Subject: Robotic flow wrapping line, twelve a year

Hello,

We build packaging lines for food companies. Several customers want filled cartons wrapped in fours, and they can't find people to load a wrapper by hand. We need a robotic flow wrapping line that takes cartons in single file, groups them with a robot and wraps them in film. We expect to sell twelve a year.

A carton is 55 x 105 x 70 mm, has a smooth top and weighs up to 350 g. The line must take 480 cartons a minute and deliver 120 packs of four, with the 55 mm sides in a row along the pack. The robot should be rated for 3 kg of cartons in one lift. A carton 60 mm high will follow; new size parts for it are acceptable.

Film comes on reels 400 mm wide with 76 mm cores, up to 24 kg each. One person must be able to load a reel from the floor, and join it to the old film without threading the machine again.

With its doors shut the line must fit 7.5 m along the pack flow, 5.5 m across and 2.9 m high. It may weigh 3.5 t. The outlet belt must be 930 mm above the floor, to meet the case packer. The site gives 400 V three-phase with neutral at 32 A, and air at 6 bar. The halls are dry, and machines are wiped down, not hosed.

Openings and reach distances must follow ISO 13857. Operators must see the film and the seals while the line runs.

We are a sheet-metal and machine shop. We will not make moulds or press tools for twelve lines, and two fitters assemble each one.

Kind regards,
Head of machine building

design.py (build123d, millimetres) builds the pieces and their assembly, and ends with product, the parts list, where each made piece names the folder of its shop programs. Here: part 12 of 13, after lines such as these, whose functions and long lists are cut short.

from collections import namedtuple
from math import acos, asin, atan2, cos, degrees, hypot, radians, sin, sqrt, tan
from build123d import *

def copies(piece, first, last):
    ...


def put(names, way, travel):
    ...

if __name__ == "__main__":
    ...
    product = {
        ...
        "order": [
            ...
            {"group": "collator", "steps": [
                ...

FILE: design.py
                put(["@collator bed"], "+z", 30),
                put([*copies("Cap screw M5x30", 51, 53)], "+z", 50),
                put(["Stop rail-1"], "+z", 20),
                put([*copies("Cap screw M5x30", 54, 57)], "+z", 100),
                {"put": ["Collator belt-1"], "in_place": "wound"},
                {"put": ["Collator belt-2"], "in_place": "wound"},
                put(["Jack block-1"], "-y", 90),
                put(["Cap screw M6x20-115", "Cap screw M6x20-116"], "-y", 90),
                put(["Jack block-2"], "+y", 40),
                put(["Cap screw M6x20-117", "Cap screw M6x20-118"], "+y", 50),
                {"put": ["Button screw M6x25-90"], "path": [[30, 0, 0], [0, -100, 0]]},
                {"put": ["Button screw M6x25-91"], "path": [[30, 0, 0], [0, 50, 0]]},
                put(["Lantern plate-1"], "-y", 120),
                put([*copies("Cap screw M6x20", 32, 35)], "-y", 40),
                put(["Shaft key-2"], "+x", 20),
                put(["Drive case-2", "Drive output-2"], "-y", 110),
                put([*copies("Cap screw M6x20", 40, 43)], "-y", 110),
                put(["Set screw M6x8-8"], "-x", 60),
                put(["Shaft key-3"], "+x", 20),
                put(["Drive case-3", "Drive output-3"], "-y", 110),
                put([*copies("Cap screw M6x20", 44, 47)], "-y", 110),
                {"put": ["Set screw M6x8-9"], "path": [[-10, 0, 0], [0, 0, 70]]},
            ]},
            put(["@collator"], "-x", 2040),
            put([*copies("Button screw M6x16", 1, 2), *copies("Button screw M6x16", 5, 6)], "-y", 30),
            put([*copies("Button screw M6x16", 3, 4), *copies("Button screw M6x16", 7, 8)], "+y", 30),
            put(["Infeed cradle-2"], "+y", 20),
            put([*copies("Button screw M8x20", 3, 4)], "+z", 150),
            put(["Infeed cradle-3"], "+z", 20),
            put([*copies("Button screw M8x20", 5, 6)], "+z", 150),
            {"group": "infeed conveyor", "steps": [
                {"put": ["Infeed side-2"]},
                put(["Track spacer-1"], "+z", 20),
                put(["Button screw M8x20-20"], "+y", 40),
                put(["Track spacer-2"], "+z", 20),
                put(["Button screw M8x20-22"], "+y", 40),
                put(["Track spacer-3"], "+z", 20),
                put(["Button screw M8x20-24"], "+y", 40),
                put(["Track spacer-4"], "+z", 20),
                put(["Button screw M8x20-26"], "+y", 40),
                put(["Belt rail-1"], "-y", 160),
                put([*copies("Set screw M6x8", 1, 2)], "-z", 20),
                put([*copies("Track spacer", 11, 12)], "-z", 100),
                put(["Button screw M8x20-123", "Button screw M8x20-125"], "+y", 40),
                put(["Flange bearing housing-1", "Flange bearing insert-1"], "+z", 20),
                put([*copies("Button screw M8x20", 27, 28)], "+y", 50),
                {"group": "infeed belt", "steps": [
                    {"group": "infeed wheel", "steps": [
                        {"put": ["Infeed wheel-1"]},
                        put(["Collator tail shaft-2"], "-y", 230),
                        put(["Set screw M6x8-3"], "+z", 80),
                    ]},
                    {"put": ["@infeed wheel"]},
                    {"put": ["Lug belt-1"], "in_place": "wound"},
                    {"group": "infeed wheel 2", "steps": [
                        {"put": ["Drive shaft-1"]},
                        put(["Shaft key-10"], "-z", 20),
                        put(["Infeed wheel-2"], "-y", 220),
                        put(["Set screw M6x8-4"], "-x", 80),
                    ]},
                    put(["@infeed wheel 2"], "-y", 270),
                    put(["Flight-1"], "+z", 20),
                    put([*copies("Button screw M4x10", 3, 4)], "+z", 60),
                    put(["Flight-2"], "+z", 20),
                    put([*copies("Button screw M4x10", 5, 6)], "+z", 60),
                    put(["Flight-3"], "+z", 20),
                    put([*copies("Button screw M4x10", 7, 8)], "+z", 60),
                    put(["Flight-4"], "+z", 20),
                    put([*copies("Button screw M4x10", 9, 10)], "+z", 60),
                    put(["Flight-5"], "+z", 20),
                    put([*copies("Button screw M4x10", 11, 12)], "+z", 60),
                    put(["Flight-6"], "+z", 20),
                    put([*copies("Button screw M4x10", 13, 14)], "+z", 60),
                    put(["Flight-7"], "+z", 20),
                    put([*copies("Button screw M4x10", 15, 16)], "+z", 60),
                    put(["Flight-8"], "+z", 20),
                    put([*copies("Button screw M4x10", 17, 18)], "+z", 60),
                    put(["Flight-9"], "-y", 60),
                    put([*copies("Button screw M4x10", 19, 20)], "-z", 60),
                    put(["Flight-10"], "-y", 20),
                    put([*copies("Button screw M4x10", 21, 22)], "-z", 60),
                    put(["Flight-11"], "-y", 20),
                    put([*copies("Button screw M4x10", 23, 24)], "-z", 60),
                    put(["Flight-12"], "-y", 20),
                    put([*copies("Button screw M4x10", 25, 26)], "-z", 60),
                    put(["Flight-13"], "-y", 20),
                    put([*copies("Button screw M4x10", 27, 28)], "-z", 60),
                    put(["Flight-14"], "-y", 20),
                    put([*copies("Button screw M4x10", 29, 30)], "-z", 60),
                    put(["Flight-15"], "-y", 20),
                    put([*copies("Button screw M4x10", 31, 32)], "-z", 60),
                    put(["Flight-16"], "-y", 20),
                    put([*copies("Button screw M4x10", 33, 34)], "-z", 60),
                ]},
                put(["@infeed belt"], "-y", 170),
                put(["Infeed side-1"], "-y", 60),
                put(["Button screw M8x20-122", "Button screw M8x20-124"], "-y", 60),
                put(["Button screw M8x20-19", "Button screw M8x20-21", "Button screw M8x20-23", "Button screw M8x20-25"], "-y", 40),
                {"group": "infeed track with nuts", "steps": [
                    {"put": ["Infeed track-1"]},
                    put([*copies("Rivet nut M5", 17, 20)], "+z", 100),
                    put([*copies("Rivet nut M5", 27, 28)], "+y", 30),
                ]},
                put(["@infeed track with nuts"], "+z", 20),
                put([*copies("Button screw M5x16", 20, 23)], "+z", 100),
                {"group": "infeed track with nuts 2", "steps": [
                    {"put": ["Infeed track-2"]},
                    put([*copies("Rivet nut M5", 21, 24)], "+z", 100),
                    put([*copies("Rivet nut M5", 25, 26)], "-y", 30),
                ]},
                put(["@infeed track with nuts 2"], "+z", 20),
                put([*copies("Button screw M5x16", 24, 27)], "+z", 100),
                put(["Tunnel strap-5"], "-y", 20),
                put(["Button screw M5x16-28"], "-y", 30),
                put(["Tunnel strap-6"], "+y", 20),
                put(["Button screw M5x16-29"], "+y", 30),
                put(["Infeed guide-1"], "+z", 90),
                put([*copies("Button screw M5x16", 30, 33)], "+z", 100),
                put(["Infeed guide-2"], "+z", 90),
                put([*copies("Button screw M5x16", 34, 37)], "+z", 100),
                put(["Infeed pan-1"], "-z", 220),
                put(["Button screw M4x10-126", "Button screw M4x10-127", "Button screw M4x10-128"], "-y", 60),
                put(["Button screw M4x10-129", "Button screw M4x10-130", "Button screw M4x10-131"], "+y", 60),
                put(["Infeed lid-1"], "+z", 60),
                put([*copies("Button screw M5x16", 38, 39)], "-y", 30),
                put([*copies("Button screw M5x16", 40, 41)], "+y", 30),
                put(["Flange bearing housing-2", "Flange bearing insert-2"], "-y", 50),
                put([*copies("Button screw M8x20", 29, 30)], "-y", 50),
                put(["Flange bearing housing-3", "Flange bearing insert-3"], "-y", 50),
                put([*copies("Button screw M8x20", 31, 32)], "-y", 50),
                put(["Shaft key-1"], "-z", 20),
                put(["Drive case-1", "Drive output-1"], "+y", 110),
                put([*copies("Cap screw M6x20", 24, 27)], "+y", 110),
                put(["Set screw M6x8-5"], "+z", 60),
            ]},
            put(["@infeed conveyor"], "-x", 2440),
            put(["Infeed cradle-1"], "-x", 440),
            {"put": [*copies("Button screw M8x20", 1, 2)], "path": [[0, 0, 23], [-400, 0, 0]]},
            put([*copies("Button screw M8x20", 7, 8)], "-y", 40),
            put([*copies("Button screw M8x20", 9, 10)], "+y", 40),
            {"put": [*copies("Button screw M8x20", 11, 12)], "path": [[0, -26, 0], [-20, 0, 0]]},
            put([*copies("Button screw M8x20", 13, 14)], "+y", 40),
            {"put": [*copies("Button screw M8x20", 15, 16)], "path": [[0, -26, 0], [0, 0, 20]]},
            put([*copies("Button screw M8x20", 17, 18)], "+y", 40),
            put(["Turning cradle-1"], "-y", 20),
            {"put": ["Button screw M8x20-116"], "path": [[0, 0, 23], [0, -240, 0]]},
            {"put": ["Button screw M8x20-117"], "path": [[0, 0, 23], [0, 240, 0]]},
            {"put": ["Web tie bar-8"], "path": [[0, 0, 30], [0, -20, 0]]},
            put(["Button screw M6x16-155"], [0.70711, -0.70711, 0.0], 70),
            {"put": ["Button screw M6x16-156"], "path": [[-13.435, 13.435, 0], [0, 0, 40]]},
            {"group": "side guard", "steps": [
                {"put": ["Side guard rail-1"]},
                put(["Mullion-1"], "+z", 20),
                put(["Cap screw M8x45-15"], "-z", 80),
                put(["Side guard rail-3"], "+z", 20),
                put(["Cap screw M8x45-14"], "+z", 80),
                put(["Side pane-1"], "-y", 790),
                put(["Infeed pane-1"], "+y", 950),
                put(["Long gasket-2"], "+y", 20),
                put(["Short gasket-2"], "-y", 20),
            ]},
            put(["@side guard"], "-x", 530),
            put([*copies("Cap screw M8x45", 34, 35), *copies("Cap screw M8x45", 42, 43)], "-x", 80),
            put(["Handwheel bracket-1"], "-y", 20),
            put([*copies("Button screw M5x16", 18, 19)], "-y", 100),
            put(["Handwheel-1"], "-y", 30),
            put(["Encoder box-1"], "-x", 70),
            {"put": ["Cap screw M6x20-28"], "path": [[0, -110, 0], [-20, 0, 0]]},
            {"put": ["Cap screw M6x20-29"], "path": [[0, -110, 0], [-20, 0, 0]]},
            put(["Terminal box-1"], "-y", 20),
            put([*copies("Cap screw M6x20", 30, 31)], "+x", 160),
            {"group": "third leg", "steps": [
                {"put": ["Supply leg-3"]},
                put([*copies("Rivet nut M6", 45, 46)], [-0.939693, 0.34202, 0], 30),
                put([*copies("Rivet nut M6", 47, 48), *copies("Rivet nut M6", 43, 44)], [0.939693, -0.34202, 0], 30),
                put(["Leg foot-3"], "-z", 140),
                put([*copies("Button screw M6x16", 47, 48)], [0.939693, -0.34202, 0], 80),
                put(["Button screw M4x10-125"], "+z", 160),
            ]},
            put(["@third leg"], "+z", 20),
            {"group": "front guard", "steps": [
                {"put": ["Long guard rail-1"]},
                put(["Mullion-5"], "+z", 20),
                put(["Cap screw M8x45-23"], "-z", 80),
                put(["Mullion-3"], "+z", 20),
                put(["Cap screw M8x45-19"], "-z", 80),
                put(["Left front pane-1"], "+z", 2170),
                put(["Supply pane-1"], "+z", 2170),
                put(["Low front pane-1"], "+z", 2170),
            ]},
            put(["@front guard"], "+z", 20),
            put([*copies("Cap screw M8x45", 38, 39)], "-y", 80),
            {"group": "supply conveyor", "steps": [
                {"put": ["Chain wheel shaft-1"]},
                put(["Shaft key-13"], "-z", 20),
                put(["Chain wheel-1"], [-0.939693, 0.34202, 0], 100),
                put(["Set screw M6x8-12"], [-0.34202, -0.939693, 0], 60),
                {"put": ["Slat chain-1"], "in_place": "wound"},
                {"group": "supply beam with nuts", "steps": [
                    {"put": ["Supply beam-1"]},
                    put(["Rivet nut M6-11", "Rivet nut M6-13", "Rivet nut M6-19", "Rivet nut M6-21", *copies("Rivet nut M6", 35, 38), "Rivet nut M6-27", "Rivet nut M6-29", "Rivet nut M6-32", "Rivet nut M6-34"], [-0.939693, 0.34202, 0], 30),
                    put(["Rivet nut M6-15", "Rivet nut M6-17", "Rivet nut M6-23", "Rivet nut M6-25", *copies("Rivet nut M6", 39, 42), "Rivet nut M6-28", *copies("Rivet nut M6", 30, 31), "Rivet nut M6-33"], [0.939693, -0.34202, 0], 30),
                ]},
                put(["@supply beam with nuts"], "-x", 1070),
                put(["Leg plate-1"], "+z", 230),
                put(["Button screw M6x16-17", "Button screw M6x16-19"], [-0.939693, 0.34202, 0], 30),
                {"group": "supply leg with nuts", "steps": [
                    {"put": ["Supply leg-1"]},
                    put(["Rivet nut M6-12", "Rivet nut M6-14"], [-0.939693, 0.34202, 0], 30),
                    put(["Rivet nut M6-16", "Rivet nut M6-18", *copies("Rivet nut M6", 7, 8)], [0.939693, -0.34202, 0], 30),
                ]},
                put(["@supply leg with nuts"], "-y", 80),
                put(["Button screw M6x16-18", "Button screw M6x16-20"], [-0.939693, 0.34202, 0], 30),
                put(["Leg foot-1"], "-z", 140),
                put([*copies("Button screw M6x16", 13, 14)], [0.939693, -0.34202, 0], 80),
                put(["Leg plate-2"], "+z", 230),
                put([*copies("Button screw M6x16", 21, 24)], [0.939693, -0.34202, 0], 30),
                put(["Leg plate-3"], "+z", 230),
                put(["Button screw M6x16-25", "Button screw M6x16-27"], [-0.939693, 0.34202, 0], 30),
                {"group": "supply leg with nuts 2", "steps": [
                    {"put": ["Supply leg-2"]},
                    put(["Rivet nut M6-20", "Rivet nut M6-22"], [-0.939693, 0.34202, 0], 30),
                    put(["Rivet nut M6-24", "Rivet nut M6-26", *copies("Rivet nut M6", 9, 10)], [0.939693, -0.34202, 0], 30),
                ]},
                put(["@supply leg with nuts 2"], "+x", 40),
                put(["Button screw M6x16-26", "Button screw M6x16-28"], [-0.939693, 0.34202, 0], 30),
                put(["Leg foot-2"], "-z", 140),
                put([*copies("Button screw M6x16", 15, 16)], [0.939693, -0.34202, 0], 80),
                put(["Leg plate-4"], "+z", 230),
                put([*copies("Button screw M6x16", 29, 32)], [0.939693, -0.34202, 0], 30),
                put(["Idler cheek-1"], "+z", 170),
                put(["Button screw M6x25-1", "Button screw M6x25-3"], [-0.939693, 0.34202, 0], 40),
                {"group": "chain idler", "steps": [
                    {"put": ["Chain idler axle-1"]},
                    put(["Bearing 6001 outer-1", "Bearing 6001 inner-1"], [-0.939693, 0.34202, 0], 30),
                    put(["Chain idler-1"], [0.939693, -0.34202, 0], 80),
                    put(["Bearing 6001 outer-2", "Bearing 6001 inner-2"], [0.939693, -0.34202, 0], 30),
                ]},
                put(["@chain idler"], [0.939693, -0.34202, 0], 80),
                put(["Button screw M6x16-38"], [-0.939693, 0.34202, 0], 30),
                put(["Idler cheek-2"], "+z", 170),
                put(["Button screw M6x25-2", "Button screw M6x25-4", "Button screw M6x16-37"], [0.939693, -0.34202, 0], 40),
                put(["Drive cheek-1"], [0.939693, -0.34202, 0], 120),
                put(["Button screw M6x25-5", "Button screw M6x25-7"], [0.939693, -0.34202, 0], 40),
                put(["Drive cheek-2"], [-0.939693, 0.34202, 0], 60),
                put(["Button screw M6x25-6", "Button screw M6x25-8"], [-0.939693, 0.34202, 0], 40),
                put(["Return guide-1"], "-z", 90),
                put(["Button screw M6x16-33"], [0.939693, -0.34202, 0], 30),
                put(["Button screw M6x16-34"], [-0.939693, 0.34202, 0], 30),
                put(["Return guide-2"], "-z", 140),
                put(["Button screw M6x16-35"], [-0.939693, 0.34202, 0], 30),
                put(["Button screw M6x16-36"], [0.939693, -0.34202, 0], 30),
                put(["Flange bearing housing-7", "Flange bearing insert-7"], [-0.939693, 0.34202, 0], 50),
                put([*copies("Button screw M8x20", 43, 44)], [-0.939693, 0.34202, 0], 50),
                put(["Shaft key-4"], "-z", 20),
                put(["Drive case-4", "Drive output-4"], [0.939693, -0.34202, 0], 110),
                put([*copies("Cap screw M6x20", 48, 51)], [0.939693, -0.34202, 0], 110),
                put(["Set screw M6x8-13"], "+z", 60),
                put(["Supply guide-1"], "+z", 50),
                put([*copies("Button screw M6x16", 39, 42)], [-0.939693, 0.34202, 0], 30),
                put(["Supply guide-2"], "+z", 90),
                put([*copies("Button screw M6x16", 43, 46)], [0.939693, -0.34202, 0], 30),
                put(["Supply tunnel-1"], "+z", 40),
                put([*copies("Button screw M4x10", 35, 36)], [-0.939693, 0.34202, 0], 30),
                put([*copies("Button screw M4x10", 37, 38)], [0.939693, -0.34202, 0], 30),
                put(["Rod holder-1"], "+z", 40),
                put([*copies("Cap screw M5x30", 61, 62)], [-0.939693, 0.34202, 0], 50),
                put(["Rod holder-2"], "+z", 40),
                put([*copies("Cap screw M5x30", 63, 64)], [-0.939693, 0.34202, 0], 50),
                put(["Rod holder-3"], "+y", 740),
                put([*copies("Cap screw M5x30", 65, 66)], [-0.939693, 0.34202, 0], 50),
                put(["Rod holder-4"], "-x", 860),
                put([*copies("Cap screw M5x30", 67, 68)], [-0.939693, 0.34202, 0], 50),
                put(["Sensor bridge-1"], "+z", 40),
                put([*copies("Set screw M6x8", 14, 15)], [-0.939693, 0.34202, 0], 30),
                put(["Sensor bridge-2"], "+z", 90),
                put([*copies("Set screw M6x8", 16, 17)], [-0.939693, 0.34202, 0], 30),
                put([*copies("Product sensor", 1, 2)], "+z", 70),
            ]},
            {"put": ["@supply conveyor"], "path": [[0, 0, 450], [0, -550, 0]]},
            {"put": [*copies("Button screw M6x25", 9, 10)], "path": [[-28.19, 10.26, 0], [0, 0, 300]]},
            put([*copies("Button screw M6x25", 11, 12)], [0.939693, -0.34202, 0], 80),
            put(["Right front pane-1"], "+z", 1260),
            put(["Long guard rail-3"], "+z", 30),
            put(["Cap screw M8x45-18", "Cap screw M8x45-22"], "+z", 80),
            put([*copies("Cap screw M8x45", 46, 47)], "-y", 80),
            put(["Guard corner-1"], "+z", 2220),
            put([*copies("Cap screw M8x45", 28, 29)], "-x", 80),
            put(["Guard corner-4"], "+z", 2220),
            put([*copies("Cap screw M8x45", 30, 31)], "+x", 80),
            put(["Long gasket-1"], "-y", 20),
            put(["Short gasket-1"], "-y", 2430),
            put(["Dead plate-1"], "+x", 670),
            {"put": [*copies("Cap screw M5x30", 58, 60)], "path": [[0, 0, 37], [20, 0, 0]]},
            put([*copies("Lane guide", 1, 2)], "+z", 20),
            put([*copies("Button screw M5x16", 45, 48)], "+z", 30),
            {"group": "spacing unit", "steps": [
                {"put": ["Spacing bridge-1"]},
                put(["Spacing slide-1"], "+z", 60),
                put(["Button screw M6x16-157", "Button screw M6x16-158"], "+z", 30),
                put(["Spacing motor-1", "Spacing motor shaft-1"], "+z", 90),
                put([*copies("Button screw M5x16", 49, 52)], "+z", 240),
                put(["Spacing motor-2", "Spacing motor shaft-2"], "+z", 90),
                put([*copies("Button screw M5x16", 53, 56)], "+z", 240),
                {"group": "spacing wheel", "steps": [
                    {"put": ["Spacing wheel-1"]},
                ]},
                put(["@spacing wheel"], "-z", 80),
                put(["Set screw M6x8-10"], "+y", 80),
                {"group": "spacing wheel 2", "steps": [
                    {"put": ["Spacing wheel-2"]},
                ]},
                put(["@spacing wheel 2"], "-z", 80),
                put(["Set screw M6x8-11"], "+y", 80),
            ]},
            {"put": ["@spacing unit"], "path": [[0, 0, 15], [20, 0, 0]]},
            {"put": [*copies("Button screw M6x16", 9, 12)], "path": [[0, 0, 340], [620, 0, 0]]},
            {"put": ["Handwheel-2"], "path": [[-110, 0, 0], [0, 0, -20]]},
            {"group": "side guard 2", "steps": [
                {"put": ["Side guard rail-2"]},
                put(["Mullion-2"], "+z", 20),
                put(["Cap screw M8x45-17"], "-z", 80),
                put(["Side guard rail-4"], "+z", 20),
                put(["Cap screw M8x45-16"], "+z", 80),
                put(["Side pane-2"], "-y", 790),
                put(["End pane-1"], "+y", 950),
            ]},
            put(["@side guard 2"], "+y", 30),
            put([*copies("Cap screw M8x45", 36, 37), *copies("Cap screw M8x45", 44, 45)], "+x", 80),
            {"group": "long guard 2", "steps": [
                {"put": ["Long guard rail-2"]},
                put(["Mullion-4"], "+z", 20),
                put(["Cap screw M8x45-21"], "-z", 80),
                put(["Mullion-6"], "+z", 20),
                put(["Cap screw M8x45-25"], "-z", 80),
                put(["Left rear panel-1"], "-x", 970),
                put(["Right rear panel-1"], "+z", 2180),
                put(["Right rear panel-2"], "+x", 790),
                put(["Long guard rail-4"], "+z", 30),
                put(["Cap screw M8x45-20", "Cap screw M8x45-24"], "+z", 80),
                put(["Guard corner-2"], "+x", 30),
                put([*copies("Cap screw M8x45", 32, 33)], "+x", 80),
                put(["Guard corner-3"], "-x", 30),
                put([*copies("Cap screw M8x45", 26, 27)], "-x", 80),
            ]},
            put(["@long guard 2"], "+y", 30),
            put([*copies("Cap screw M8x45", 40, 41), *copies("Cap screw M8x45", 48, 49)], "+y", 80),
            {"group": "cell door", "steps": [
                {"put": ["Door hinge stile-1"]},
                put(["Door head-1"], "+z", 20),
                put(["Cap screw M8x45-50"], "-x", 80),
                put(["Door pane-1"], "+x", 600),
                put(["Door lock stile-1"], "+x", 30),
                put(["Cap screw M8x45-51"], "+x", 80),
                put(["Guard magnet-1"], "+z", 20),
            ]},
            {"put": ["@cell door"], "path": [[0, -60, 0], [0, 0, 210]]},
            {"put": ["Guard switch-1"], "path": [[0, 200, 0], [0, 0, -20]]},
            {"put": ["Cap screw M5x30-69"], "path": [[0, 200, 0], [0, 0, -20]]},
            {"put": ["Cap screw M5x30-70"], "path": [[0, 200, 0], [0, 0, -20]]},
            put(["Hinge leaf-1", "Hinge flap-1"], "+z", 20),
            put([*copies("Button screw M5x16", 57, 60)], "-y", 50),
            put(["Hinge leaf-2", "Hinge flap-2"], "+z", 20),
            put([*copies("Button screw M5x16", 61, 64)], "-y", 50),
            {"group": "sealer frame", "steps": [
                {"put": ["Cabinet front post-1"]},
                put(["Cabinet front rail-1"], "+z", 20),
                put(["Cabinet front post-2"], "+z", 20),
                put([*copies("Sill boss", 12, 13)], "-z", 100),
                put(["Cabinet side rail-1"], "+z", 20),
                put(["Cabinet side rail-5"], "+z", 20),
                put(["Strut sill-1"], "+y", 20),
                put(["Latch keeper-1"], "+z", 20),
                put(["Cabinet side rail-3"], "+z", 20),
                put(["Cabinet side rail-6"], "+z", 20),
                put(["Cabinet side rail-2", "Cabinet side rail-4"], "+z", 20),
                put(["Cabinet front rail-2"], "+z", 20),
                put([*copies("Levelling foot", 12, 13)], "-z", 50),
                put([*copies("Rivet nut M5", 31, 32)], "-y", 30),
                put([*copies("Rivet nut M5", 73, 74)], "+z", 30),
                put([*copies("Rivet nut M5", 33, 36)], "+x", 30),
                put([*copies("Rivet nut M6", 79, 81)], "-x", 40),
                put([*copies("Rivet nut M6", 82, 84)], "+x", 40),
                put([*copies("Rivet nut M6", 85, 86)], "+z", 40),
            ]},
            put(["@sealer frame"], "+z", 20),
            put(["Sealer bed-1"], "-x", 20),
            {"put": ["Cap screw M10x35-13"], "path": [[0, 0, 38], [-20, 0, 0]]},
            {"put": ["Cap screw M10x35-14"], "path": [[0, 0, 38], [-20, 0, 0]]},
            {"put": ["Cap screw M10x35-15"], "path": [[0, 0, 60], [-20, 0, 0]]},
            {"put": ["Cap screw M10x35-16"], "path": [[0, 0, 60], [-20, 0, 0]]},
            put(["Guide rail-1"], "+z", 20),
            put([*copies("Cap screw M6x20", 52, 60)], "+z", 50),
            put(["Guide rail-2"], "+z", 20),
            put([*copies("Cap screw M6x20", 61, 69)], "+z", 50),
            put(["Guide block-3"], "-x", 410),
            put(["Guide block-1"], "-x", 220),
            put(["Guide block-4"], "-x", 410),
            put(["Guide block-2"], "-x", 220),
            {"group": "jaw frame", "steps": [
                {"group": "carriage", "steps": [
                    {"put": ["Carriage base-1"]},
                    put(["Carriage upright-1"], "+z", 20),
                    put([*copies("Cap screw M8x45", 52, 54)], "-z", 60),
                    put(["Carriage gusset-1"], "+z", 20),
                    put(["Cap screw M8x45-55"], "-z", 60),
                    put(["Cap screw M8x45-61"], "-x", 60),
                    put(["Carriage gusset-2"], "+z", 20),
                    put(["Cap screw M8x45-56"], "-z", 60),
                    put(["Cap screw M8x45-62"], "-x", 60),
                    put(["Bush block-1"], "+z", 20),
                    put([*copies("Cap screw M8x45", 57, 58)], "+x", 60),
                    put(["Bush block-2"], "+z", 20),
                    put([*copies("Cap screw M8x45", 59, 60)], "+x", 60),
                    put([*copies("Ball bush", 1, 2)], "+z", 110),
                ]},
                {"put": ["@carriage"]},
                put(["Jaw column-1"], "+z", 370),
                put(["Yoke-1"], "-y", 20),
                put(["Cap screw M10x35-25"], "-z", 140),
                put(["Jaw column-2"], "+z", 370),
                put(["Cap screw M10x35-26"], "-z", 140),
                {"group": "link", "steps": [
                    {"put": ["Link-1"]},
                    put([*copies("Link bush", 1, 2)], "+z", 40),
                ]},
                put(["@link"], "-y", 20),
                put(["Link pin-2"], "-z", 50),
            ]},
            put(["@jaw frame"], "+z", 50),
            put([*copies("Cap screw M6x20", 70, 85)], "+z", 40),
            put(["Ball bush-3"], "+z", 290),
            put(["Lower beam-1"], "+z", 260),
            put(["Jaw table-1"], "+z", 430),
            put(["Button screw M6x16-79"], "-y", 40),
            put(["Button screw M6x16-80"], "+y", 40),
            put(["Button screw M6x16-81"], "-y", 40),
            put(["Button screw M6x16-82"], "+y", 40),
            {"group": "wrapper frame", "steps": [
                {"put": ["Base rail-1"]},
                put(["Base end-1"], "+z", 120),
                put(["Base rail-2"], "+z", 120),
                put([*copies("Sill boss", 5, 10)], "-z", 100),
                put(["Base end-2"], "+z", 120),
                put([*copies("Collator outrigger", 3, 5)], "+z", 20),
                put(["Film unit foot-1"], "+z", 20),
                put(["Foot cap-1"], "-y", 80),
                put(["Sill boss-11"], "-z", 100),
                put([*copies("Front post", 1, 2)], "+z", 20),
                put([*copies("Rear post", 1, 2)], "+z", 20),
                put(["Left main plate-1"], "+z", 20),
                put(["Right main plate-1"], "+z", 20),
                put(["Button screw M4x10-123"], "+y", 30),
                put(["Body rail-1"], "+z", 20),
                put(["Front top rail-1"], "+z", 70),
                put(["Body rail-2"], "+z", 70),
                put(["Body rail-3"], "+y", 20),
                put([*copies("End rail", 1, 4)], "+z", 20),
                put(["End panel-1"], "-x", 20),
                put(["End panel-2"], "+x", 20),
                put([*copies("Levelling foot", 5, 11)], "-z", 50),
                put(["Left skin-1"], "-y", 20),
                put([*copies("Button screw M8x20", 45, 48)], "-y", 40),
                put(["Right skin-1"], "-y", 20),
                put([*copies("Button screw M8x20", 49, 52)], "-y", 40),
                put([*copies("Button screw M8x20", 53, 58)], "-y", 40),
                put([*copies("Button screw M8x20", 59, 63)], "-y", 40),
                put([*copies("Button screw M8x20", 64, 65)], "-y", 40),
                put([*copies("Regulator knob", 3, 4)], "-y", 30),
                put([*copies("Grommet", 1, 9)], "+y", 40),
                put([*copies("Rivet nut M6", 49, 54)], "+z", 40),
                put(["Plinth cover-1"], "-y", 340),
                put([*copies("Button screw M6x16", 49, 54)], "+z", 40),
                put([*copies("Rivet nut M6", 55, 62)], "+z", 40),
                put([*copies("Rivet nut M6", 63, 78)], "+y", 40),
                put([*copies("Rivet nut M8", 31, 32)], "+z", 40),
            ]},
            put(["@wrapper frame"], "+y", 660),
            put([*copies("Cap screw M10x35", 9, 12)], "+y", 50),
            put(["Light strip-1"], "-y", 20),
            put(["Roof sheet-1"], "+z", 20),
            put([*copies("Button screw M6x16", 55, 58)], "+z", 40),
            put(["Roof sheet-2"], "+z", 20),
            put([*copies("Button screw M6x16", 59, 62)], "+z", 40),
            put(["Wall bar-1"], "-y", 20),
            put([*copies("Cap screw M10x35", 7, 8)], "-y", 60),
            put(["Travel crank-1"], "-y", 20),
            put(["Sealer drive case-1", "Sealer drive shaft-1"], "-z", 70),
            put([*copies("Cap screw M10x35", 17, 20)], "-z", 160),
            {"put": ["Sealer drive case-2", "Sealer drive shaft-2"], "path": [[60, 0, 0], [0, -320, 0]]},
            {"put": ["Cap screw M10x35-21"], "path": [[200, 0, 0], [0, 0, 20]]},
            {"put": ["Cap screw M10x35-22"], "path": [[200, 0, 0], [0, 0, 20]]},
            {"put": ["Cap screw M10x35-23"], "path": [[200, 0, 0], [0, 0, 20]]},
            {"put": ["Cap screw M10x35-24"], "path": [[200, 0, 0], [0, 0, 20]]},
            put(["Rocker-1"], "-x", 40),
            {"put": ["Ball bush-4"], "path": [[0, 0, 300], [0, -20, 0]]},
            put(["Upper beam-1"], "-y", 20),
            put([*copies("Jaw spring", 1, 2)], "-y", 20),
            {"put": [*copies("Spring bolt", 1, 2)], "path": [[0, 0, 110], [0, -20, 0]]},
            put([*copies("Insulating pad", 1, 2)], "-x", 280),
            put(["Knife cylinder-1", "Knife piston-1"], "+z", 80),
            put([*copies("Cap screw M6x80", 1, 2)], "+z", 130),
            {"put": ["Knife-1"], "path": [[0, 0, -60], [-20, 0, 0]]},
            put(["Set screw M6x8-18"], "-x", 50),
            {"group": "jaw half", "steps": [
                {"put": ["Jaw half-1"]},
                put(["Cartridge heater-1"], "+y", 150),
                put(["Set screw M6x8-20"], "-x", 30),
                put(["Cartridge heater-2"], "-y", 150),
                put(["Set screw M6x8-19"], "-x", 30),
            ]},
            {"put": ["@jaw half"], "path": [[0, 0, 60], [-20, 0, 0]]},
            {"put": ["Cap screw M6x80-3"], "path": [[0, 0, -200], [-250, 0, 0]]},
            {"put": ["Cap screw M6x80-4"], "path": [[0, 0, -200], [-250, 0, 0]]},
            {"group": "jaw half 2", "steps": [
                {"put": ["Jaw half-2"]},
                put(["Cartridge heater-3"], "-y", 150),
                put(["Set screw M6x8-22"], "+x", 30),
                put(["Cartridge heater-4"], "+y", 150),
                put(["Set screw M6x8-21"], "+x", 30),
            ]},
            {"put": ["@jaw half 2"], "path": [[0, 0, 60], [-20, 0, 0]]},
            {"put": ["Cap screw M6x80-5"], "path": [[0, 0, -200], [-270, 0, 0]]},

            {"put": ["Cap screw M6x80-6"], "path": [[0, 0, -200], [-270, 0, 0]]},
            {"group": "jaw half 3", "steps": [
                {"put": ["Jaw half-3"]},
                put(["Cartridge heater-5"], "-y", 150),
                put(["Set screw M6x8-24"], "-x", 30),
                put(["Cartridge heater-6"], "+y", 150),
                put(["Set screw M6x8-23"], "-x", 30),
            ]},
            put(["@jaw half 3"], "-x", 20),
            put([*copies("Cap screw M6x80", 7, 8)], "+z", 100),
            {"group": "jaw half 4", "steps": [
                {"put": ["Jaw half-4"]},
                put(["Cartridge heater-7"], "+y", 150),
                put(["Set screw M6x8-26"], "+x", 30),
                put(["Cartridge heater-8"], "-y", 150),
                put(["Set screw M6x8-25"], "+x", 30),
            ]},
            {"put": ["@jaw half 4"], "path": [[15, 0, 0], [0, -20, 0]]},
            put([*copies("Cap screw M6x80", 9, 10)], "+z", 100),
            {"group": "link 2", "steps": [
                {"put": ["Link-2"]},
                put([*copies("Link bush", 3, 4)], "-x", 40),
            ]},
            {"put": ["@link 2"], "path": [[0, 13, -50], [0, 45, 0], [-100, 0, 0], [0, 0, -60], [-400, 0, 0]]},
            {"group": "link 3", "steps": [
                {"put": ["Link-3"]},
                put([*copies("Link bush", 5, 6)], "-x", 40),
            ]},
            {"put": ["@link 3"], "path": [[0, -10, 40], [0, -45, 0], [-500, 0, 0]]},
            put(["Link pin-1"], "+z", 50),
            put([*copies("Jaw pin", 1, 4)], "-x", 540),
            put(["Cabinet side-1"], "-y", 30),
            put([*copies("Button screw M6x16", 83, 85), *copies("Button screw M6x16", 89, 90)], "-x", 40),
            put(["Strut lug-1"], "+z", 20),
            {"put": [*copies("Button screw M6x25", 29, 30)], "path": [[110, 0, 0], [0, 0, 40], [0, -20, 0]]},
            put(["Strut lug-2"], "+z", 20),
            {"put": [*copies("Button screw M6x25", 31, 32)], "path": [[110, 0, 0], [0, 0, 40], [0, -20, 0]]},
            put(["Cabinet side-2"], "-y", 30),
            {"put": ["Button screw M6x16-86"], "path": [[19, 0, 0], [0, 0, 20]]},
            {"put": ["Button screw M6x16-87"], "path": [[19, 0, 0], [0, 0, 20]]},
            {"put": ["Button screw M6x16-88"], "path": [[19, 0, 0], [0, 0, 20]]},
            {"put": ["Button screw M6x16-91"], "path": [[19, 0, 0], [0, 0, 20]]},
            {"put": ["Button screw M6x16-92"], "path": [[19, 0, 0], [0, 0, 20]]},
            put(["Guard switch-2"], "-y", 20),
            put([*copies("Cap screw M5x30", 71, 72)], "-y", 50),
            put(["Hinge leaf-3", "Hinge flap-3"], "-y", 20),
            {"put": ["Button screw M5x16-67"], "path": [[19, 0, 0], [0, 0, -40]]},
            {"put": ["Button screw M5x16-68"], "path": [[19, 0, 0], [0, 0, 40]]},
            {"group": "cabinet door with nuts", "steps": [
                {"put": ["Cabinet door-1"]},
                put([*copies("Rivet nut M5", 37, 40)], "+x", 30),
                put(["Door latch-1", "Latch barrel-1"], "-y", 80),
            ]},
            {"put": ["@cabinet door with nuts"], "path": [[0, 0, 14], [0, -80, 0]]},
            {"put": ["Button screw M5x16-71"], "path": [[19, 0, 0], [0, -40, 0]]},
            {"put": ["Button screw M5x16-72"], "path": [[19, 0, 0], [0, 0, 40]]},
            {"put": ["Guard magnet-2"], "path": [[80, 0, 0], [0, 150, 0], [0, 0, -20]]},
            put(["Hinge leaf-4", "Hinge flap-4"], "-y", 20),
            {"put": ["Button screw M5x16-69"], "path": [[19, 0, 0], [0, 0, 70]]},
            {"put": ["Button screw M5x16-70"], "path": [[19, 0, 0], [0, 0, 40]]},
            {"put": ["Button screw M5x16-73"], "path": [[19, 0, 0], [0, -40, 0]]},
            {"put": ["Button screw M5x16-74"], "path": [[19, 0, 0], [0, 0, 40]]},
            {"group": "cabinet band with nuts", "steps": [
                {"put": ["Cabinet band-1"]},
                put([*copies("Rivet nut M5", 29, 30)], "+z", 30),
            ]},
            put(["@cabinet band with nuts"], "+z", 410),
            put([*copies("Button screw M6x16", 93, 94)], "+z", 40),
            put(["Jaw shroud-1"], "+z", 20),
            {"put": ["Button screw M5x16-65"], "path": [[0, 0, 21], [0, 100, 0], [0, 0, 130], [0, 70, 0], [0, 0, 400]]},
            {"put": ["Button screw M5x16-66"], "path": [[0, 0, 21], [0, 100, 0], [0, 0, 130], [0, 70, 0], [0, 0, 400]]},
            {"group": "deck conveyor", "steps": [
                {"put": ["Deck side-1"]},
                {"group": "belt bed with nuts", "steps": [
                    {"put": ["Belt bed-1"]},
                    put([*copies("Rivet nut M6", 87, 88)], "-y", 40),
                    put([*copies("Rivet nut M6", 89, 90)], "+y", 40),
                ]},
                put(["@belt bed with nuts"], "+z", 20),
                put([*copies("Button screw M6x25", 13, 14)], "-y", 40),
                put(["Bearing flange-1"], "+z", 20),
                put([*copies("Button screw M5x16", 75, 78)], "-y", 50),
                put(["Bearing 6004 outer-4", "Bearing 6004 inner-4"], "-y", 40),
                {"group": "drum", "steps": [
                    {"put": ["Drum shell-1"]},
                    put(["Drum hub-1"], "-y", 40),
                    put(["Drum hub-2"], "+y", 40),
                    put(["Drive shaft-3"], "+y", 320),
                ]},
                put(["@drum"], "+y", 60),
                put(["Deck side-2"], "+y", 130),
                put([*copies("Button screw M6x25", 15, 16)], "+y", 40),
                put(["Stand-off-1"], "+z", 20),
                {"put": ["Button screw M8x20-66"], "path": [[0, -23, 0], [-20, 0, 0]]},
                put(["Stand-off-2"], "+z", 20),
                {"put": ["Button screw M8x20-67"], "path": [[0, -23, 0], [20, 0, 0]]},
                put(["Stand-off-3"], "+z", 20),
                {"put": ["Button screw M8x20-68"], "path": [[0, -23, 0], [0, 0, 20]]},
                put(["Stand-off-4"], "+z", 20),
                {"put": ["Button screw M8x20-69"], "path": [[0, -23, 0], [-20, 0, 0]]},
                {"group": "roller", "steps": [
                    {"put": ["Belt roller axle-1"]},
                    put(["Bearing 6001 outer-3", "Bearing 6001 inner-3"], "-y", 40),
                    put(["Belt roller-1"], "+y", 280),
                    put(["Bearing 6001 outer-4", "Bearing 6001 inner-4"], "+y", 40),
                ]},
                put(["@roller"], "+z", 20),
                put(["Button screw M6x16-95"], "-y", 40),
                put(["Button screw M6x16-96"], "+y", 40),
                {"group": "roller 2", "steps": [
                    {"put": ["Belt roller axle-2"]},
                    put(["Bearing 6001 outer-5", "Bearing 6001 inner-5"], "-y", 40),
                    put(["Belt roller-2"], "+y", 280),
                    put(["Bearing 6001 outer-6", "Bearing 6001 inner-6"], "+y", 40),
                ]},
                put(["@roller 2"], "-x", 20),
                put(["Button screw M6x16-97"], "-y", 40),
                put(["Button screw M6x16-98"], "+y", 40),
                {"group": "roller 3", "steps": [
                    {"put": ["Belt roller axle-3"]},
                    put(["Bearing 6001 outer-7", "Bearing 6001 inner-7"], "-y", 40),
                    put(["Belt roller-3"], "+y", 280),
                    put(["Bearing 6001 outer-8", "Bearing 6001 inner-8"], "+y", 40),
                ]},
                put(["@roller 3"], "+x", 20),
                put(["Button screw M6x16-99"], "-y", 40),
                put(["Button screw M6x16-100"], "+y", 40),
                {"group": "roller 4", "steps": [
                    {"put": ["Belt roller axle-4"]},
                    put(["Bearing 6001 outer-9", "Bearing 6001 inner-9"], "-y", 40),
                    put(["Belt roller-4"], "+y", 280),
                    put(["Bearing 6001 outer-10", "Bearing 6001 inner-10"], "+y", 40),
                ]},
                put(["@roller 4"], "+z", 20),
                put(["Button screw M6x16-101"], "-y", 40),
                put(["Button screw M6x16-102"], "+y", 40),
                put(["Shaft key-5"], "-x", 20),
                put(["Drive case-5", "Drive output-5"], "+y", 120),
                put([*copies("Cap screw M6x20", 86, 89)], "+y", 120),
                put(["Set screw M6x8-27"], "+x", 60),
                {"put": ["Deck belt-1"], "in_place": "wound"},
                put(["Deck drive cover-1"], "-y", 50),
                put([*copies("Button screw M4x10", 39, 40)], "-y", 80),
            ]},
            {"put": ["@deck conveyor"], "path": [[245, 0, 0], [0, -820, 0]]},
            put([*copies("Cap screw M10x35", 27, 30)], "+y", 50),
            {"group": "fascia", "steps": [
                {"group": "deck fascia with nuts", "steps": [
                    {"put": ["Deck fascia-1"]},
                    put([*copies("Rivet nut M5", 75, 76)], "+z", 30),
                ]},
                {"put": ["@deck fascia with nuts"]},
                put([*copies("Cam lock", 1, 2)], "-y", 40),
                put([*copies("Button nut", 2, 3)], "+y", 80),
            ]},
            {"put": ["Hood filler-2"], "path": [[0, 0, 130], [0, -20, 0]]},
            {"put": [*copies("Button screw M6x16", 114, 116)], "path": [[0, -30, 0], [0, 0, 590]]},
            put(["@fascia"], "-y", 40),
            put(["Button screw M4x10-41", "Button screw M4x10-43"], "+z", 30),
            {"put": ["Rear deck sheet-1"], "path": [[0, 0, 10], [0, -20, 0]]},
            put(["Button screw M4x10-42", "Button screw M4x10-44"], "+z", 30),
            put(["Side guide-1"], "+z", 20),
            put([*copies("Button screw M5x16", 79, 81)], "+z", 70),
            put(["Side guide-2"], "+z", 20),
            put([*copies("Button screw M5x16", 82, 84)], "+z", 70),
            # Each spindle takes its upper bearing first. A stepped ram then bears on its end and on both rings of that bearing,
            # while a tube anvil, through the hole under the seat, backs the lower bearing's inner ring.
            {"group": "fin sealer", "steps": [
                {"put": ["Head carrier-1"]},
                {"group": "fin head", "steps": [
                    {"put": ["Head plate-1"]},
                    {"group": "spindle slide 1", "steps": [
                        {"put": ["Spindle slide-1"]},
                        put(["Nip cylinder-1", "Nip piston-1"], "-y", 20),
                    ]},
                    put(["@spindle slide 1"], "+z", 50),
                    put([*copies("Fin spindle", 4, 5)], "-y", 160),
                    put([*copies("Button screw M4x10", 45, 46)], "-y", 30),
                    put(["Bearing 6002 outer-4", "Bearing 6002 inner-4"], "+z", 60),
                    put(["Bearing 6002 outer-6", "Bearing 6002 inner-6"], "+z", 60),
                    {"group": "fin spindle 1", "steps": [
                        {"put": ["Fin spindle-1"]},
                        put(["Bearing 6002 outer-5", "Bearing 6002 inner-5"], "+z", 50),
                    ]},
                    put(["@fin spindle 1"], "+z", 140),
                    {"group": "fin drive spindle 1", "steps": [
                        {"put": ["Fin drive spindle-1"]},
                        put(["Bearing 6002 outer-7", "Bearing 6002 inner-7"], "+z", 140),
                    ]},
                    put(["@fin drive spindle 1"], "+z", 140),
                    put(["Fin wheel-1"], "-z", 50),
                    put(["Fin wheel-2"], "-z", 50),
                    put(["Fin gear-1"], "+z", 50),
                    put(["Set screw M6x8-28"], [0.99803, 0.06279, 0.0], 70),
                    put(["Fin gear-2"], "+z", 140),
                    put(["Set screw M6x8-29"], "+x", 70),
                    put(["Gear bridge-1"], "+z", 140),
                    put([*copies("Cap screw M6x20", 90, 91)], "+z", 80),
                    put(["Fin drive case-1", "Fin drive output-1"], "+z", 100),
                    put([*copies("Button screw M5x16", 85, 88)], "+z", 100),
                    put(["Set screw M6x8-34"], "-y", 60),
                    {"group": "head cover", "steps": [
                        {"put": ["Head cover-1"]},
                        put([*copies("Head cheek", 1, 2)], "+z", 20),
                        put([*copies("Rivet nut M5", 41, 42)], [0.0, -0.67477, 0.73803], 60),
                        put([*copies("Rivet nut M5", 47, 48)], "-y", 30),
                    ]},
                    put(["@head cover"], "+z", 180),
                    put([*copies("Button screw M4x10", 51, 52)], "-y", 30),
                    put(["Gap indicator-1"], "+z", 80),
                    put([*copies("Button screw M5x16", 97, 98)], [0.0, -0.67477, 0.73803], 60),
                    put(["Head lever-1"], "+z", 20),
                    put([*copies("Button screw M5x16", 103, 104)], "-y", 60),
                ]},
                put(["@fin head"], "+z", 20),
                put([*copies("Cap screw M10x35", 35, 36)], "+y", 60),
                {"group": "fin head 2", "steps": [
                    {"put": ["Head plate-2"]},
                    {"group": "spindle slide 2", "steps": [
                        {"put": ["Spindle slide-2"]},
                        put(["Nip cylinder-2", "Nip piston-2"], "-y", 20),
                    ]},
                    put(["@spindle slide 2"], "+z", 50),
                    put([*copies("Fin spindle", 6, 7)], "-y", 160),
                    put([*copies("Button screw M4x10", 47, 48)], "-y", 30),
                    put(["Bearing 6002 outer-8", "Bearing 6002 inner-8"], "+z", 60),
                    put(["Bearing 6002 outer-10", "Bearing 6002 inner-10"], "+z", 60),
                    {"group": "fin spindle 2", "steps": [
                        {"put": ["Fin spindle-2"]},
                        put(["Bearing 6002 outer-9", "Bearing 6002 inner-9"], "+z", 50),
                    ]},
                    put(["@fin spindle 2"], "+z", 140),
                    {"group": "fin drive spindle 2", "steps": [
                        {"put": ["Fin drive spindle-2"]},
                        put(["Bearing 6002 outer-11", "Bearing 6002 inner-11"], "+z", 140),
                    ]},
                    put(["@fin drive spindle 2"], "+z", 140),
                    put(["Fin heater-1"], "-z", 100),
                    put([*copies("Cap screw M5x30", 73, 74)], "-z", 50),
                    put(["Fin wheel-3"], "-z", 50),
                    put(["Fin wheel-4"], "-z", 50),
                    put(["Fin gear-3"], "+z", 50),
                    put(["Set screw M6x8-30"], [0.99803, 0.06279, 0.0], 70),
                    put(["Fin gear-4"], "+z", 140),
                    put(["Set screw M6x8-31"], "+x", 70),
                    put(["Gear bridge-2"], "+z", 140),
                    put([*copies("Cap screw M6x20", 92, 93)], "+z", 80),
                    put(["Fin drive case-2", "Fin drive output-2"], "+z", 100),
                    put([*copies("Button screw M5x16", 89, 92)], "+z", 100),
                    put(["Set screw M6x8-35"], "-y", 60),
                    {"group": "head cover 2", "steps": [
                        {"put": ["Head cover-2"]},
                        put([*copies("Head cheek", 3, 4)], "+z", 20),
                        put([*copies("Rivet nut M5", 43, 44)], [0.0, -0.67477, 0.73803], 60),
                        put([*copies("Rivet nut M5", 49, 50)], "-y", 30),
                        put([*copies("Rivet nut M5", 53, 54)], "+z", 30),
                    ]},
                    put(["@head cover 2"], "+z", 180),
                    put([*copies("Button screw M4x10", 53, 54)], "-y", 30),
                    put(["Gap indicator-2"], "+z", 80),
                    put([*copies("Button screw M5x16", 99, 100)], [0.0, -0.67477, 0.73803], 60),
                    put(["Head lever-2"], "+z", 20),
                    put([*copies("Button screw M5x16", 105, 106)], "-y", 60),
                ]},
                put(["@fin head 2"], "+z", 20),
                put([*copies("Cap screw M10x35", 37, 38)], "+y", 60),
                {"group": "fin head 3", "steps": [
                    {"put": ["Head plate-3"]},
                    {"group": "spindle slide 3", "steps": [
                        {"put": ["Spindle slide-3"]},
                        put(["Nip cylinder-3", "Nip piston-3"], "-y", 20),
                    ]},
                    put(["@spindle slide 3"], "+z", 50),
                    put([*copies("Fin spindle", 8, 9)], "-y", 160),
                    put([*copies("Button screw M4x10", 49, 50)], "-y", 30),
                    put(["Bearing 6002 outer-12", "Bearing 6002 inner-12"], "+z", 60),
                    put(["Bearing 6002 outer-14", "Bearing 6002 inner-14"], "+z", 60),
                    {"group": "fin spindle 3", "steps": [
                        {"put": ["Fin spindle-3"]},
                        put(["Bearing 6002 outer-13", "Bearing 6002 inner-13"], "+z", 50),
                    ]},
                    put(["@fin spindle 3"], "+z", 140),
                    {"group": "fin drive spindle 3", "steps": [
                        {"put": ["Fin drive spindle-3"]},
                        put(["Bearing 6002 outer-15", "Bearing 6002 inner-15"], "+z", 140),
                    ]},
                    put(["@fin drive spindle 3"], "+z", 140),
                    put(["Fin wheel-5"], "-z", 50),
                    put(["Fin wheel-6"], "-z", 50),
                    put(["Fin gear-5"], "+z", 50),
                    put(["Set screw M6x8-32"], [0.99803, 0.06279, 0.0], 70),
                    put(["Fin gear-6"], "+z", 140),
                    put(["Set screw M6x8-33"], "+x", 70),
                    put(["Gear bridge-3"], "+z", 140),
                    put([*copies("Cap screw M6x20", 94, 95)], "+z", 80),
                    put(["Fin drive case-3", "Fin drive output-3"], "+z", 100),
                    put([*copies("Button screw M5x16", 93, 96)], "+z", 100),
                    put(["Set screw M6x8-36"], "-y", 60),
                    {"group": "head cover 3", "steps": [
                        {"put": ["Head cover-3"]},
                        put([*copies("Head cheek", 5, 6)], "+z", 20),
                        put([*copies("Rivet nut M5", 45, 46)], [0.0, -0.67477, 0.73803], 60),
                        put([*copies("Rivet nut M5", 51, 52)], "-y", 30),
                    ]},
                    put(["@head cover 3"], "+z", 180),
                    put([*copies("Button screw M4x10", 55, 56)], "-y", 30),
                    put(["Gap indicator-3"], "+z", 80),
                    put([*copies("Button screw M5x16", 101, 102)], [0.0, -0.67477, 0.73803], 60),
                    put(["Head lever-3"], "+z", 20),
                    put([*copies("Button screw M5x16", 107, 108)], "-y", 60),
                ]},
                put(["@fin head 3"], "+z", 20),
                put([*copies("Cap screw M10x35", 39, 40)], "+y", 60),
            ]},
            put(["@fin sealer"], "-y", 20),
            put([*copies("Cap screw M10x35", 31, 34)], "-y", 50),
            put(["Heater box-1"], "+z", 20),
            put([*copies("Button screw M5x16", 109, 110)], "+z", 110),
            put([*copies("Regulator knob", 1, 2)], "-y", 30),
            put(["Height jack-1", "Height dial-1"], "-y", 820),
            put(["Cap screw M6x20-119", "Cap screw M6x20-120", "Cap screw M6x20-121", "Cap screw M6x20-122"], "-y", 820),
            {"group": "former", "steps": [
                {"put": ["Former rear cheek-1"]},
                put(["Former belly-1"], "+z", 20),
                put(["Former front cheek-1"], "+z", 20),
                put(["Former table-1"], "+z", 20),
            ]},
            put(["@former"], "-y", 20),
            put([*copies("Button screw M6x25", 17, 19)], "+y", 40),
            {"group": "forming box with nuts", "steps": [
                {"put": ["Forming box-1"]},
                put([*copies("Rivet nut M5", 55, 56)], "-y", 30),
                put([*copies("Rivet nut M5", 57, 58)], "+y", 30),
            ]},
            put(["@forming box with nuts"], "+z", 40),
            put(["Folding plate-1"], "+z", 110),
            put(["Front folding plate-1"], "+z", 110),
            put([*copies("Button screw M5x16", 111, 114)], "+z", 130),
            put(["Former cheek-1"], "+z", 120),
            put([*copies("Button screw M5x16", 115, 116)], "-y", 110),
            put(["Former cheek-2"], "+z", 120),
            {"put": [*copies("Button screw M5x16", 117, 118)], "path": [[0, 20, 0], [0, 0, 110]]},
            put([*copies("Cam lock", 3, 4)], "-y", 40),
            {"put": ["Button nut-4"], "path": [[0, 46, 0], [300, 0, 0], [0, 0, -20]]},
            {"put": ["Button nut-5"], "path": [[0, 15, 0], [0, 0, -20]]},
            {"put": ["Button nut-6"], "path": [[200, 0, 0], [0, 0, -20]]},
            put(["Stop collar-1"], "+z", 20),
            put(["Stop button-1"], "-y", 70),
            {"group": "discharge conveyor", "steps": [
                {"put": ["Discharge side-1"]},
                {"group": "belt bed with nuts 2", "steps": [
                    {"put": ["Belt bed-2"]},
                    put([*copies("Rivet nut M6", 96, 97)], "-y", 40),
                    put([*copies("Rivet nut M6", 98, 99)], "+y", 40),
                ]},
                put(["@belt bed with nuts 2"], "+z", 20),
                put([*copies("Button screw M6x25", 25, 26)], "-y", 40),
                put(["Bearing flange-2"], "+z", 20),
                put([*copies("Button screw M5x16", 153, 156)], "-y", 50),
                put(["Bearing 6004 outer-5", "Bearing 6004 inner-5"], "-y", 40),
                {"group": "drum 2", "steps": [
                    {"put": ["Drum shell-2"]},
                    put(["Drum hub-3"], "-y", 40),
                    put(["Drum hub-4"], "+y", 40),
                    put(["Drive shaft-4"], "+y", 320),
                ]},
                put(["@drum 2"], "+y", 60),
                put(["Discharge side-2"], "+y", 130),
                put([*copies("Button screw M6x25", 27, 28)], "+y", 40),
                put(["Stand-off-5"], "+z", 20),
                {"put": ["Button screw M8x20-78"], "path": [[0, -23, 0], [0, 0, 45], [-200, 0, 0]]},
                put(["Stand-off-6"], "+z", 20),
                {"put": ["Button screw M8x20-79"], "path": [[0, -23, 0], [20, 0, 0]]},
                put([*copies("Track spacer", 9, 10)], "-z", 150),
                put(["Button screw M8x20-118", "Button screw M8x20-120"], "-y", 60),
                put(["Button screw M8x20-119", "Button screw M8x20-121"], "+y", 160),
                put(["Track spacer-5"], "-x", 20),
                put(["Button screw M8x20-80"], "-y", 40),
                put(["Button screw M8x20-81"], "+y", 40),
                put(["Track spacer-6"], "-z", 20),
                put(["Button screw M8x20-82"], "-y", 40),
                put(["Button screw M8x20-83"], "+y", 40),
                put(["Track spacer-7"], "-z", 20),
                put(["Button screw M8x20-84"], "-y", 40),
                put(["Button screw M8x20-85"], "+y", 40),
                put(["Track spacer-8"], "-z", 20),
                put(["Button screw M8x20-86"], "-y", 40),
                put(["Button screw M8x20-87"], "+y", 40),
                {"group": "roller 5", "steps": [
                    {"put": ["Belt roller axle-5"]},
                    put(["Bearing 6001 outer-11", "Bearing 6001 inner-11"], "-y", 40),
                    put(["Belt roller-5"], "+y", 280),
                    put(["Bearing 6001 outer-12", "Bearing 6001 inner-12"], "+y", 40),
                ]},
                put(["@roller 5"], "+z", 20),
                put(["Button screw M6x16-117"], "-y", 40),
                put(["Button screw M6x16-118"], "+y", 40),
                {"group": "roller 6", "steps": [
                    {"put": ["Belt roller axle-6"]},
                    put(["Bearing 6001 outer-13", "Bearing 6001 inner-13"], "-y", 40),
                    put(["Belt roller-6"], "+y", 280),
                    put(["Bearing 6001 outer-14", "Bearing 6001 inner-14"], "+y", 40),
                ]},
                {"put": ["@roller 6"], "path": [[0, 0, 15], [650, 0, 0]]},
                put(["Button screw M6x16-119"], "-y", 40),
                put(["Button screw M6x16-120"], "+y", 40),
                {"group": "roller 7", "steps": [
                    {"put": ["Belt roller axle-7"]},
                    put(["Bearing 6001 outer-15", "Bearing 6001 inner-15"], "-y", 40),
                    put(["Belt roller-7"], "+y", 280),
                    put(["Bearing 6001 outer-16", "Bearing 6001 inner-16"], "+y", 40),
                ]},
                {"put": ["@roller 7"], "path": [[0, 0, 15], [540, 0, 0]]},
                put(["Button screw M6x16-121"], "-y", 40),
                put(["Button screw M6x16-122"], "+y", 40),
                {"group": "roller 8", "steps": [
                    {"put": ["Belt roller axle-8"]},
                    put(["Bearing 6001 outer-17", "Bearing 6001 inner-17"], "-y", 40),
                    put(["Belt roller-8"], "+y", 280),
                    put(["Bearing 6001 outer-18", "Bearing 6001 inner-18"], "+y", 40),
                ]},
                put(["@roller 8"], "+z", 20),
                put(["Button screw M6x16-123"], "-y", 40),
                put(["Button screw M6x16-124"], "+y", 40),
                put(["Shaft key-9"], "-x", 20),
                put(["Worm motor case-1", "Worm motor output-1"], "+y", 120),
                put([*copies("Cap screw M6x20", 96, 98)], "+y", 160),
                {"put": ["Discharge belt-1"], "in_place": "wound"},
                put(["Drum guard-1"], "-z", 170),
                put([*copies("Button screw M4x10", 76, 79)], [-0.84948, 0.0, -0.52763], 260),
            ]},
            {"put": ["@discharge conveyor"], "path": [[-128, 0, 0], [0, 0, 60], [0, -20, 0], [-300, 0, 0]]},
            put([*copies("Cap screw M10x35", 41, 42)], "+y", 50),
            {"put": ["Hood filler-1"], "path": [[20, 0, 0], [0, 0, 130], [0, -20, 0]]},
            {"put": [*copies("Button screw M6x16", 111, 113)], "path": [[0, -30, 0], [0, 0, 590]]},
            {"group": "hinge ledge with nuts", "steps": [
                {"put": ["Hinge ledge-1"]},
                put([*copies("Rivet nut M5", 77, 78), *copies("Rivet nut M5", 81, 82), *copies("Rivet nut M5", 85, 86), *copies("Rivet nut M5", 89, 90)], "+z", 30),
                put([*copies("Rivet nut M6", 91, 95)], "+y", 40),
            ]},
            put(["@hinge ledge with nuts"], "-y", 20),
            put([*copies("Button screw M6x25", 20, 24)], "+y", 40),
            put(["Rear panel-1"], "+z", 20),
            put([*copies("Button screw M6x16", 63, 66)], "+y", 40),
            put(["Rear panel-2"], "+z", 20),
            put([*copies("Button screw M6x16", 67, 70)], "+y", 40),
            put(["Rear panel-3"], "+z", 20),
            put([*copies("Button screw M6x16", 71, 74)], "+y", 40),
            put(["Rear panel-4"], "+z", 20),
            put([*copies("Button screw M6x16", 75, 78)], "+y", 40),
            put(["Guard switch-3"], "+z", 20),
            put([*copies("Cap screw M5x30", 75, 76)], "+z", 50),
            {"group": "spring bracket 1", "steps": [
                {"put": ["Spring bracket-1"]},
                put(["Spring peg-5"], "-x", 40),
            ]},
            put(["@spring bracket 1"], "-y", 20),
            put([*copies("Button screw M6x16", 103, 104)], "-y", 80),
            {"group": "hood", "steps": [
                {"group": "hood frame", "steps": [
                    {"put": ["Jaw hood hoop-1"]},
                    put(["Jaw hood rail-1"], "+z", 20),
                    put(["Jaw hood hoop-2"], "+z", 20),
                    put(["Jaw hood rail-2"], "+z", 20),
                    put([*copies("Jaw hood frame", 1, 2)], "+z", 20),
                    put(["Spring peg-2"], "-x", 830),
                    put(["Spring peg-1"], "-x", 40),
                    put(["Hood handle-1"], "+z", 20),
                    put([*copies("Rivet nut M5", 59, 60)], "+z", 30),
                    put([*copies("Rivet nut M5", 61, 62)], "-y", 30),
                    put([*copies("Rivet nut M5", 63, 64)], "+z", 30),
                    put([*copies("Rivet nut M5", 65, 66)], "-y", 30),
                    put([*copies("Rivet nut M5", 79, 80), *copies("Rivet nut M5", 83, 84)], "+z", 30),
                ]},
                {"put": ["@hood frame"]},
                put(["Jaw hood window-1"], "-x", 30),
                put([*copies("Button screw M4x10", 57, 63)], "-x", 30),
                put(["Jaw hood window-2"], "+x", 30),
                put([*copies("Button screw M4x10", 64, 70)], "+x", 30),
                put(["Guard magnet-3"], "-z", 30),
            ]},
            put(["@hood"], [0.0, -0.9784, 0.2067], 690),
            put(["Guard switch-4"], "+z", 20),
            put([*copies("Cap screw M5x30", 77, 78)], "+z", 50),
            {"group": "spring bracket 2", "steps": [
                {"put": ["Spring bracket-2"]},
                put(["Spring peg-6"], "-x", 70),
            ]},
            {"put": ["@spring bracket 2"], "path": [[60, 0, 0], [0, -20, 0]]},
            {"put": ["Button screw M6x16-105"], "path": [[0, -26, 0], [-30, 0, 0], [0, 0, -20]]},
            {"put": ["Button screw M6x16-106"], "path": [[0, -26, 0], [-30, 0, 0], [0, 0, -20]]},
            {"group": "spring bracket 3", "steps": [
                {"put": ["Spring bracket-3"]},
                put(["Spring peg-7"], "-x", 40),
            ]},
            put(["@spring bracket 3"], "-y", 20),
            put([*copies("Button screw M6x16", 107, 108)], "-y", 80),
            {"group": "spring bracket 4", "steps": [
                {"put": ["Spring bracket-4"]},
                put(["Spring peg-8"], "-x", 70),
            ]},
            put(["@spring bracket 4"], "-y", 20),
            put([*copies("Button screw M6x16", 109, 110)], "-y", 80),
            {"group": "hood 2", "steps": [
                {"group": "hood frame 2", "steps": [
                    {"put": ["Fin hood hoop-1"]},
                    put(["Fin hood rail-1"], "+z", 20),
                    put(["Fin hood hoop-2"], "+z", 20),
                    put(["Fin hood rail-2"], "+z", 20),
                    put([*copies("Fin hood frame", 1, 2)], "+z", 20),
                    put(["Spring peg-4"], "-x", 1330),
                    put(["Spring peg-3"], "-x", 40),
                    put(["Hood handle-2"], "-y", 40),
                    put([*copies("Rivet nut M5", 67, 70)], "+z", 30),
                    put([*copies("Rivet nut M5", 71, 72)], [0.0, -0.70711, -0.70711], 80),
                    put([*copies("Rivet nut M5", 87, 88), *copies("Rivet nut M5", 91, 92)], "+z", 30),
                ]},
                {"put": ["@hood frame 2"]},
                put(["Fin hood window-1"], "+x", 30),
                put([*copies("Button screw M4x10", 71, 75)], "+x", 30),
                put(["Guard magnet-4"], "-z", 60),
            ]},
            put(["@hood 2"], [0.0, -0.9784, 0.2067], 440),
            {"put": ["Machine lamp-1"], "path": [[0, -15, 0], [-20, 0, 0]]},
            {"put": ["Button screw M5x16-133"], "path": [[0, -30, 0], [-20, 0, 0]]},
            {"put": ["Button screw M5x16-134"], "path": [[0, -20, 0], [130, 0, 0], [0, -20, 0]]},
            {"put": ["Machine lamp-2"], "path": [[0, -30, 0], [-20, 0, 0]]},
            put(["Button screw M5x16-135"], "-y", 50),
            put(["Button screw M5x16-136"], "-y", 50),
            put(["Hinge leaf-5", "Hinge flap-5"], "+z", 20),
            put([*copies("Button screw M5x16", 137, 140)], "+z", 50),
            put(["Hinge leaf-6", "Hinge flap-6"], "+z", 20),
            put([*copies("Button screw M5x16", 141, 144)], "+z", 50),
            put(["Hinge leaf-7", "Hinge flap-7"], "+z", 20),
            put([*copies("Button screw M5x16", 145, 148)], "+z", 50),
            put(["Hinge leaf-8", "Hinge flap-8"], "+z", 20),
            put([*copies("Button screw M5x16", 149, 152)], "+z", 50),
            {"put": ["Gas spring-1"], "path": [[30, 0, 0], [0, -130, 0]]},
            {"put": ["Button screw M8x20-70"], "path": [[30, 0, 0], [0, 0, 350]]},
            {"put": ["Button screw M8x20-74"], "path": [[30, 0, 0], [0, -40, 0]]},
            {"put": ["Gas spring-2"], "path": [[-30, 0, 0], [0, -40, 0]]},
            {"put": ["Button screw M8x20-71"], "path": [[-30, 0, 0], [0, 0, 20]]},
            {"put": ["Button screw M8x20-75"], "path": [[-30, 0, 0], [0, -40, 0]]},
            {"put": ["Gas spring-3"], "path": [[30, 0, 0], [0, -40, 0]]},
            {"put": ["Button screw M8x20-72"], "path": [[30, 0, 0], [0, 0, 20]]},
            {"put": ["Button screw M8x20-76"], "path": [[30, 0, 0], [0, -40, 0]]},
            {"put": ["Gas spring-4"], "path": [[-30, 0, 0], [0, -40, 0]]},
            {"put": ["Button screw M8x20-73"], "path": [[-30, 0, 0], [0, 0, 20]]},
            {"put": ["Button screw M8x20-77"], "path": [[-30, 0, 0], [0, -40, 0]]},
            put(["Jaw hood pane-1"], "+z", 770),
            put(["Button screw M5x16-119"], "+z", 30),
            put(["Button screw M5x16-120"], "+z", 30),
            put(["Button screw M5x16-121"], "-y", 30),
            put(["Button screw M5x16-122"], "-y", 30),
            put(["Button screw M5x16-123"], "+z", 30),
            put(["Button screw M5x16-124"], "+z", 30),
            put(["Button screw M5x16-125"], "-y", 30),
            put(["Button screw M5x16-126"], "-y", 30),
            {"put": ["Fin hood pane-1"], "path": [[0, -480, 200]]},
            put(["Button screw M5x16-127"], "+z", 30),
            put(["Button screw M5x16-128"], "+z", 30),
            put(["Button screw M5x16-129"], "+z", 30),
            put(["Button screw M5x16-130"], "+z", 30),
            put(["Button screw M5x16-131"], [0, -0.707107, -0.707107], 30),
            put(["Button screw M5x16-132"], [0, -0.707107, -0.707107], 30),
            {"group": "strut", "steps": [
                {"put": ["Strut-1"]},
                put(["Strut fork-1"], [0.3446, 0.0, -0.93875], 50),
                put(["Strut fork-2"], [-0.3446, 0.0, 0.93875], 50),
            ]},
            put(["@strut"], [-0.93875, 0.0, -0.3446], 100),
            put([*copies("Button screw M8x20", 88, 89)], "-y", 40),
            {"group": "strut 2", "steps": [
                {"put": ["Strut-2"]},
                put(["Strut fork-3"], [0.3446, 0.0, -0.93875], 50),
                put(["Strut fork-4"], [-0.3446, 0.0, 0.93875], 50),
            ]},
            {"put": ["@strut 2"], "path": [[0, 0, -10], [-1080, 0, 0]]},
            {"put": ["Button screw M8x20-90"], "path": [[0, -26, 0], [-20, 0, 0]]},
            {"put": ["Button screw M8x20-91"], "path": [[0, -26, 0], [-18.77, 0, -6.89]]},
            {"group": "cover", "steps": [
                {"put": ["Perforated cover-1"]},
                put(["Cover handle-1"], "+z", 20),
                put([*copies("Button screw M4x10", 84, 85)], "-z", 280),
            ]},
            put(["@cover"], "+y", 230),
            put([*copies("Button screw M4x10", 80, 83)], "+y", 30),
            {"group": "tunnel", "steps": [
                {"put": ["Tunnel-1"]},
                put(["Tunnel strap-1"], "+z", 20),
                {"put": ["Button screw M4x10-86"], "path": [[0, 13, 0], [0, 0, -50]]},
                put(["Tunnel strap-2"], "+z", 20),
                {"put": ["Button screw M4x10-87"], "path": [[0, 13, 0], [0, 0, -50]]},
                put(["Tunnel strap-3"], "+z", 20),
                {"put": ["Button screw M4x10-88"], "path": [[0, -13, 0], [0, 0, -50]]},
                put(["Tunnel strap-4"], "+z", 20),
                {"put": ["Button screw M4x10-89"], "path": [[0, -13, 0], [0, 0, -50]]},
            ]},
            put(["@tunnel"], "+z", 200),
            put([*copies("Button screw M5x16", 157, 158)], "-y", 40),
            put(["Button screw M5x16-159"], "+y", 40),
            {"put": ["Button screw M5x16-160"], "path": [[0, 19, 0], [0, 0, 20]]},
            put(["Nozzle rail-1"], "+z", 50),
            put([*copies("Cap screw M5x30", 79, 80)], "-y", 60),
            put(["Button box-1"], "-y", 30),
            put([*copies("Cap screw M4x25", 24, 27)], "-y", 90),
            put(["Amber button-2"], "-y", 50),
            put(["Stop collar-2"], "+z", 20),
            put(["Stop button-2"], "-y", 70),
            {"group": "film unit", "steps": [
                {"put": ["Film unit floor-1"]},
                put(["Film unit side-1"], "+z", 20),
                put(["Button screw M6x25-43", "Button screw M6x25-45", "Button screw M6x25-47"], "-y", 50),
                {"group": "nip roller", "steps": [
                    {"put": ["Nip axle-1"]},
                    put(["Bearing 6001 outer-25", "Bearing 6001 inner-25"], "-y", 30),
                    put(["Film roller-4"], "+y", 500),
                    put(["Bearing 6001 outer-26", "Bearing 6001 inner-26"], "+y", 30),
                    put(["Nip block-1"], "+z", 20),
                    put(["Button screw M6x25-49"], "-y", 40),
                    put(["Nip block-2"], "+z", 20),
                    put(["Button screw M6x25-50"], "+y", 40),
                    put(["Nip cylinder-4", "Nip piston-4"], "-x", 20),
                    put(["Nip cylinder-5", "Nip piston-5"], "-x", 20),
                    put(["Press bar-2"], "+z", 20),
                    put([*copies("Cap screw M4x25", 28, 31)], "-x", 40),
                ]},
                put(["@nip roller"], "+z", 20),
                put([*copies("Button screw M6x25", 51, 52)], "-y", 40),
                {"group": "pull roller", "steps": [
                    {"put": ["Pull shaft-1"]},
                    put(["Pull roller-1"], "-y", 560),
                ]},
                put(["@pull roller"], "+y", 570),
                put(["Film unit side-2"], "+y", 130),
                put([*copies("Button screw M6x25", 53, 54)], "+y", 40),
                put(["Button screw M6x25-44", "Button screw M6x25-46", "Button screw M6x25-48"], "+y", 50),
                put(["Film roller axle-6"], "+z", 20),
                put(["Button screw M6x25-37"], "-y", 50),
                put(["Button screw M6x25-38"], "+y", 50),
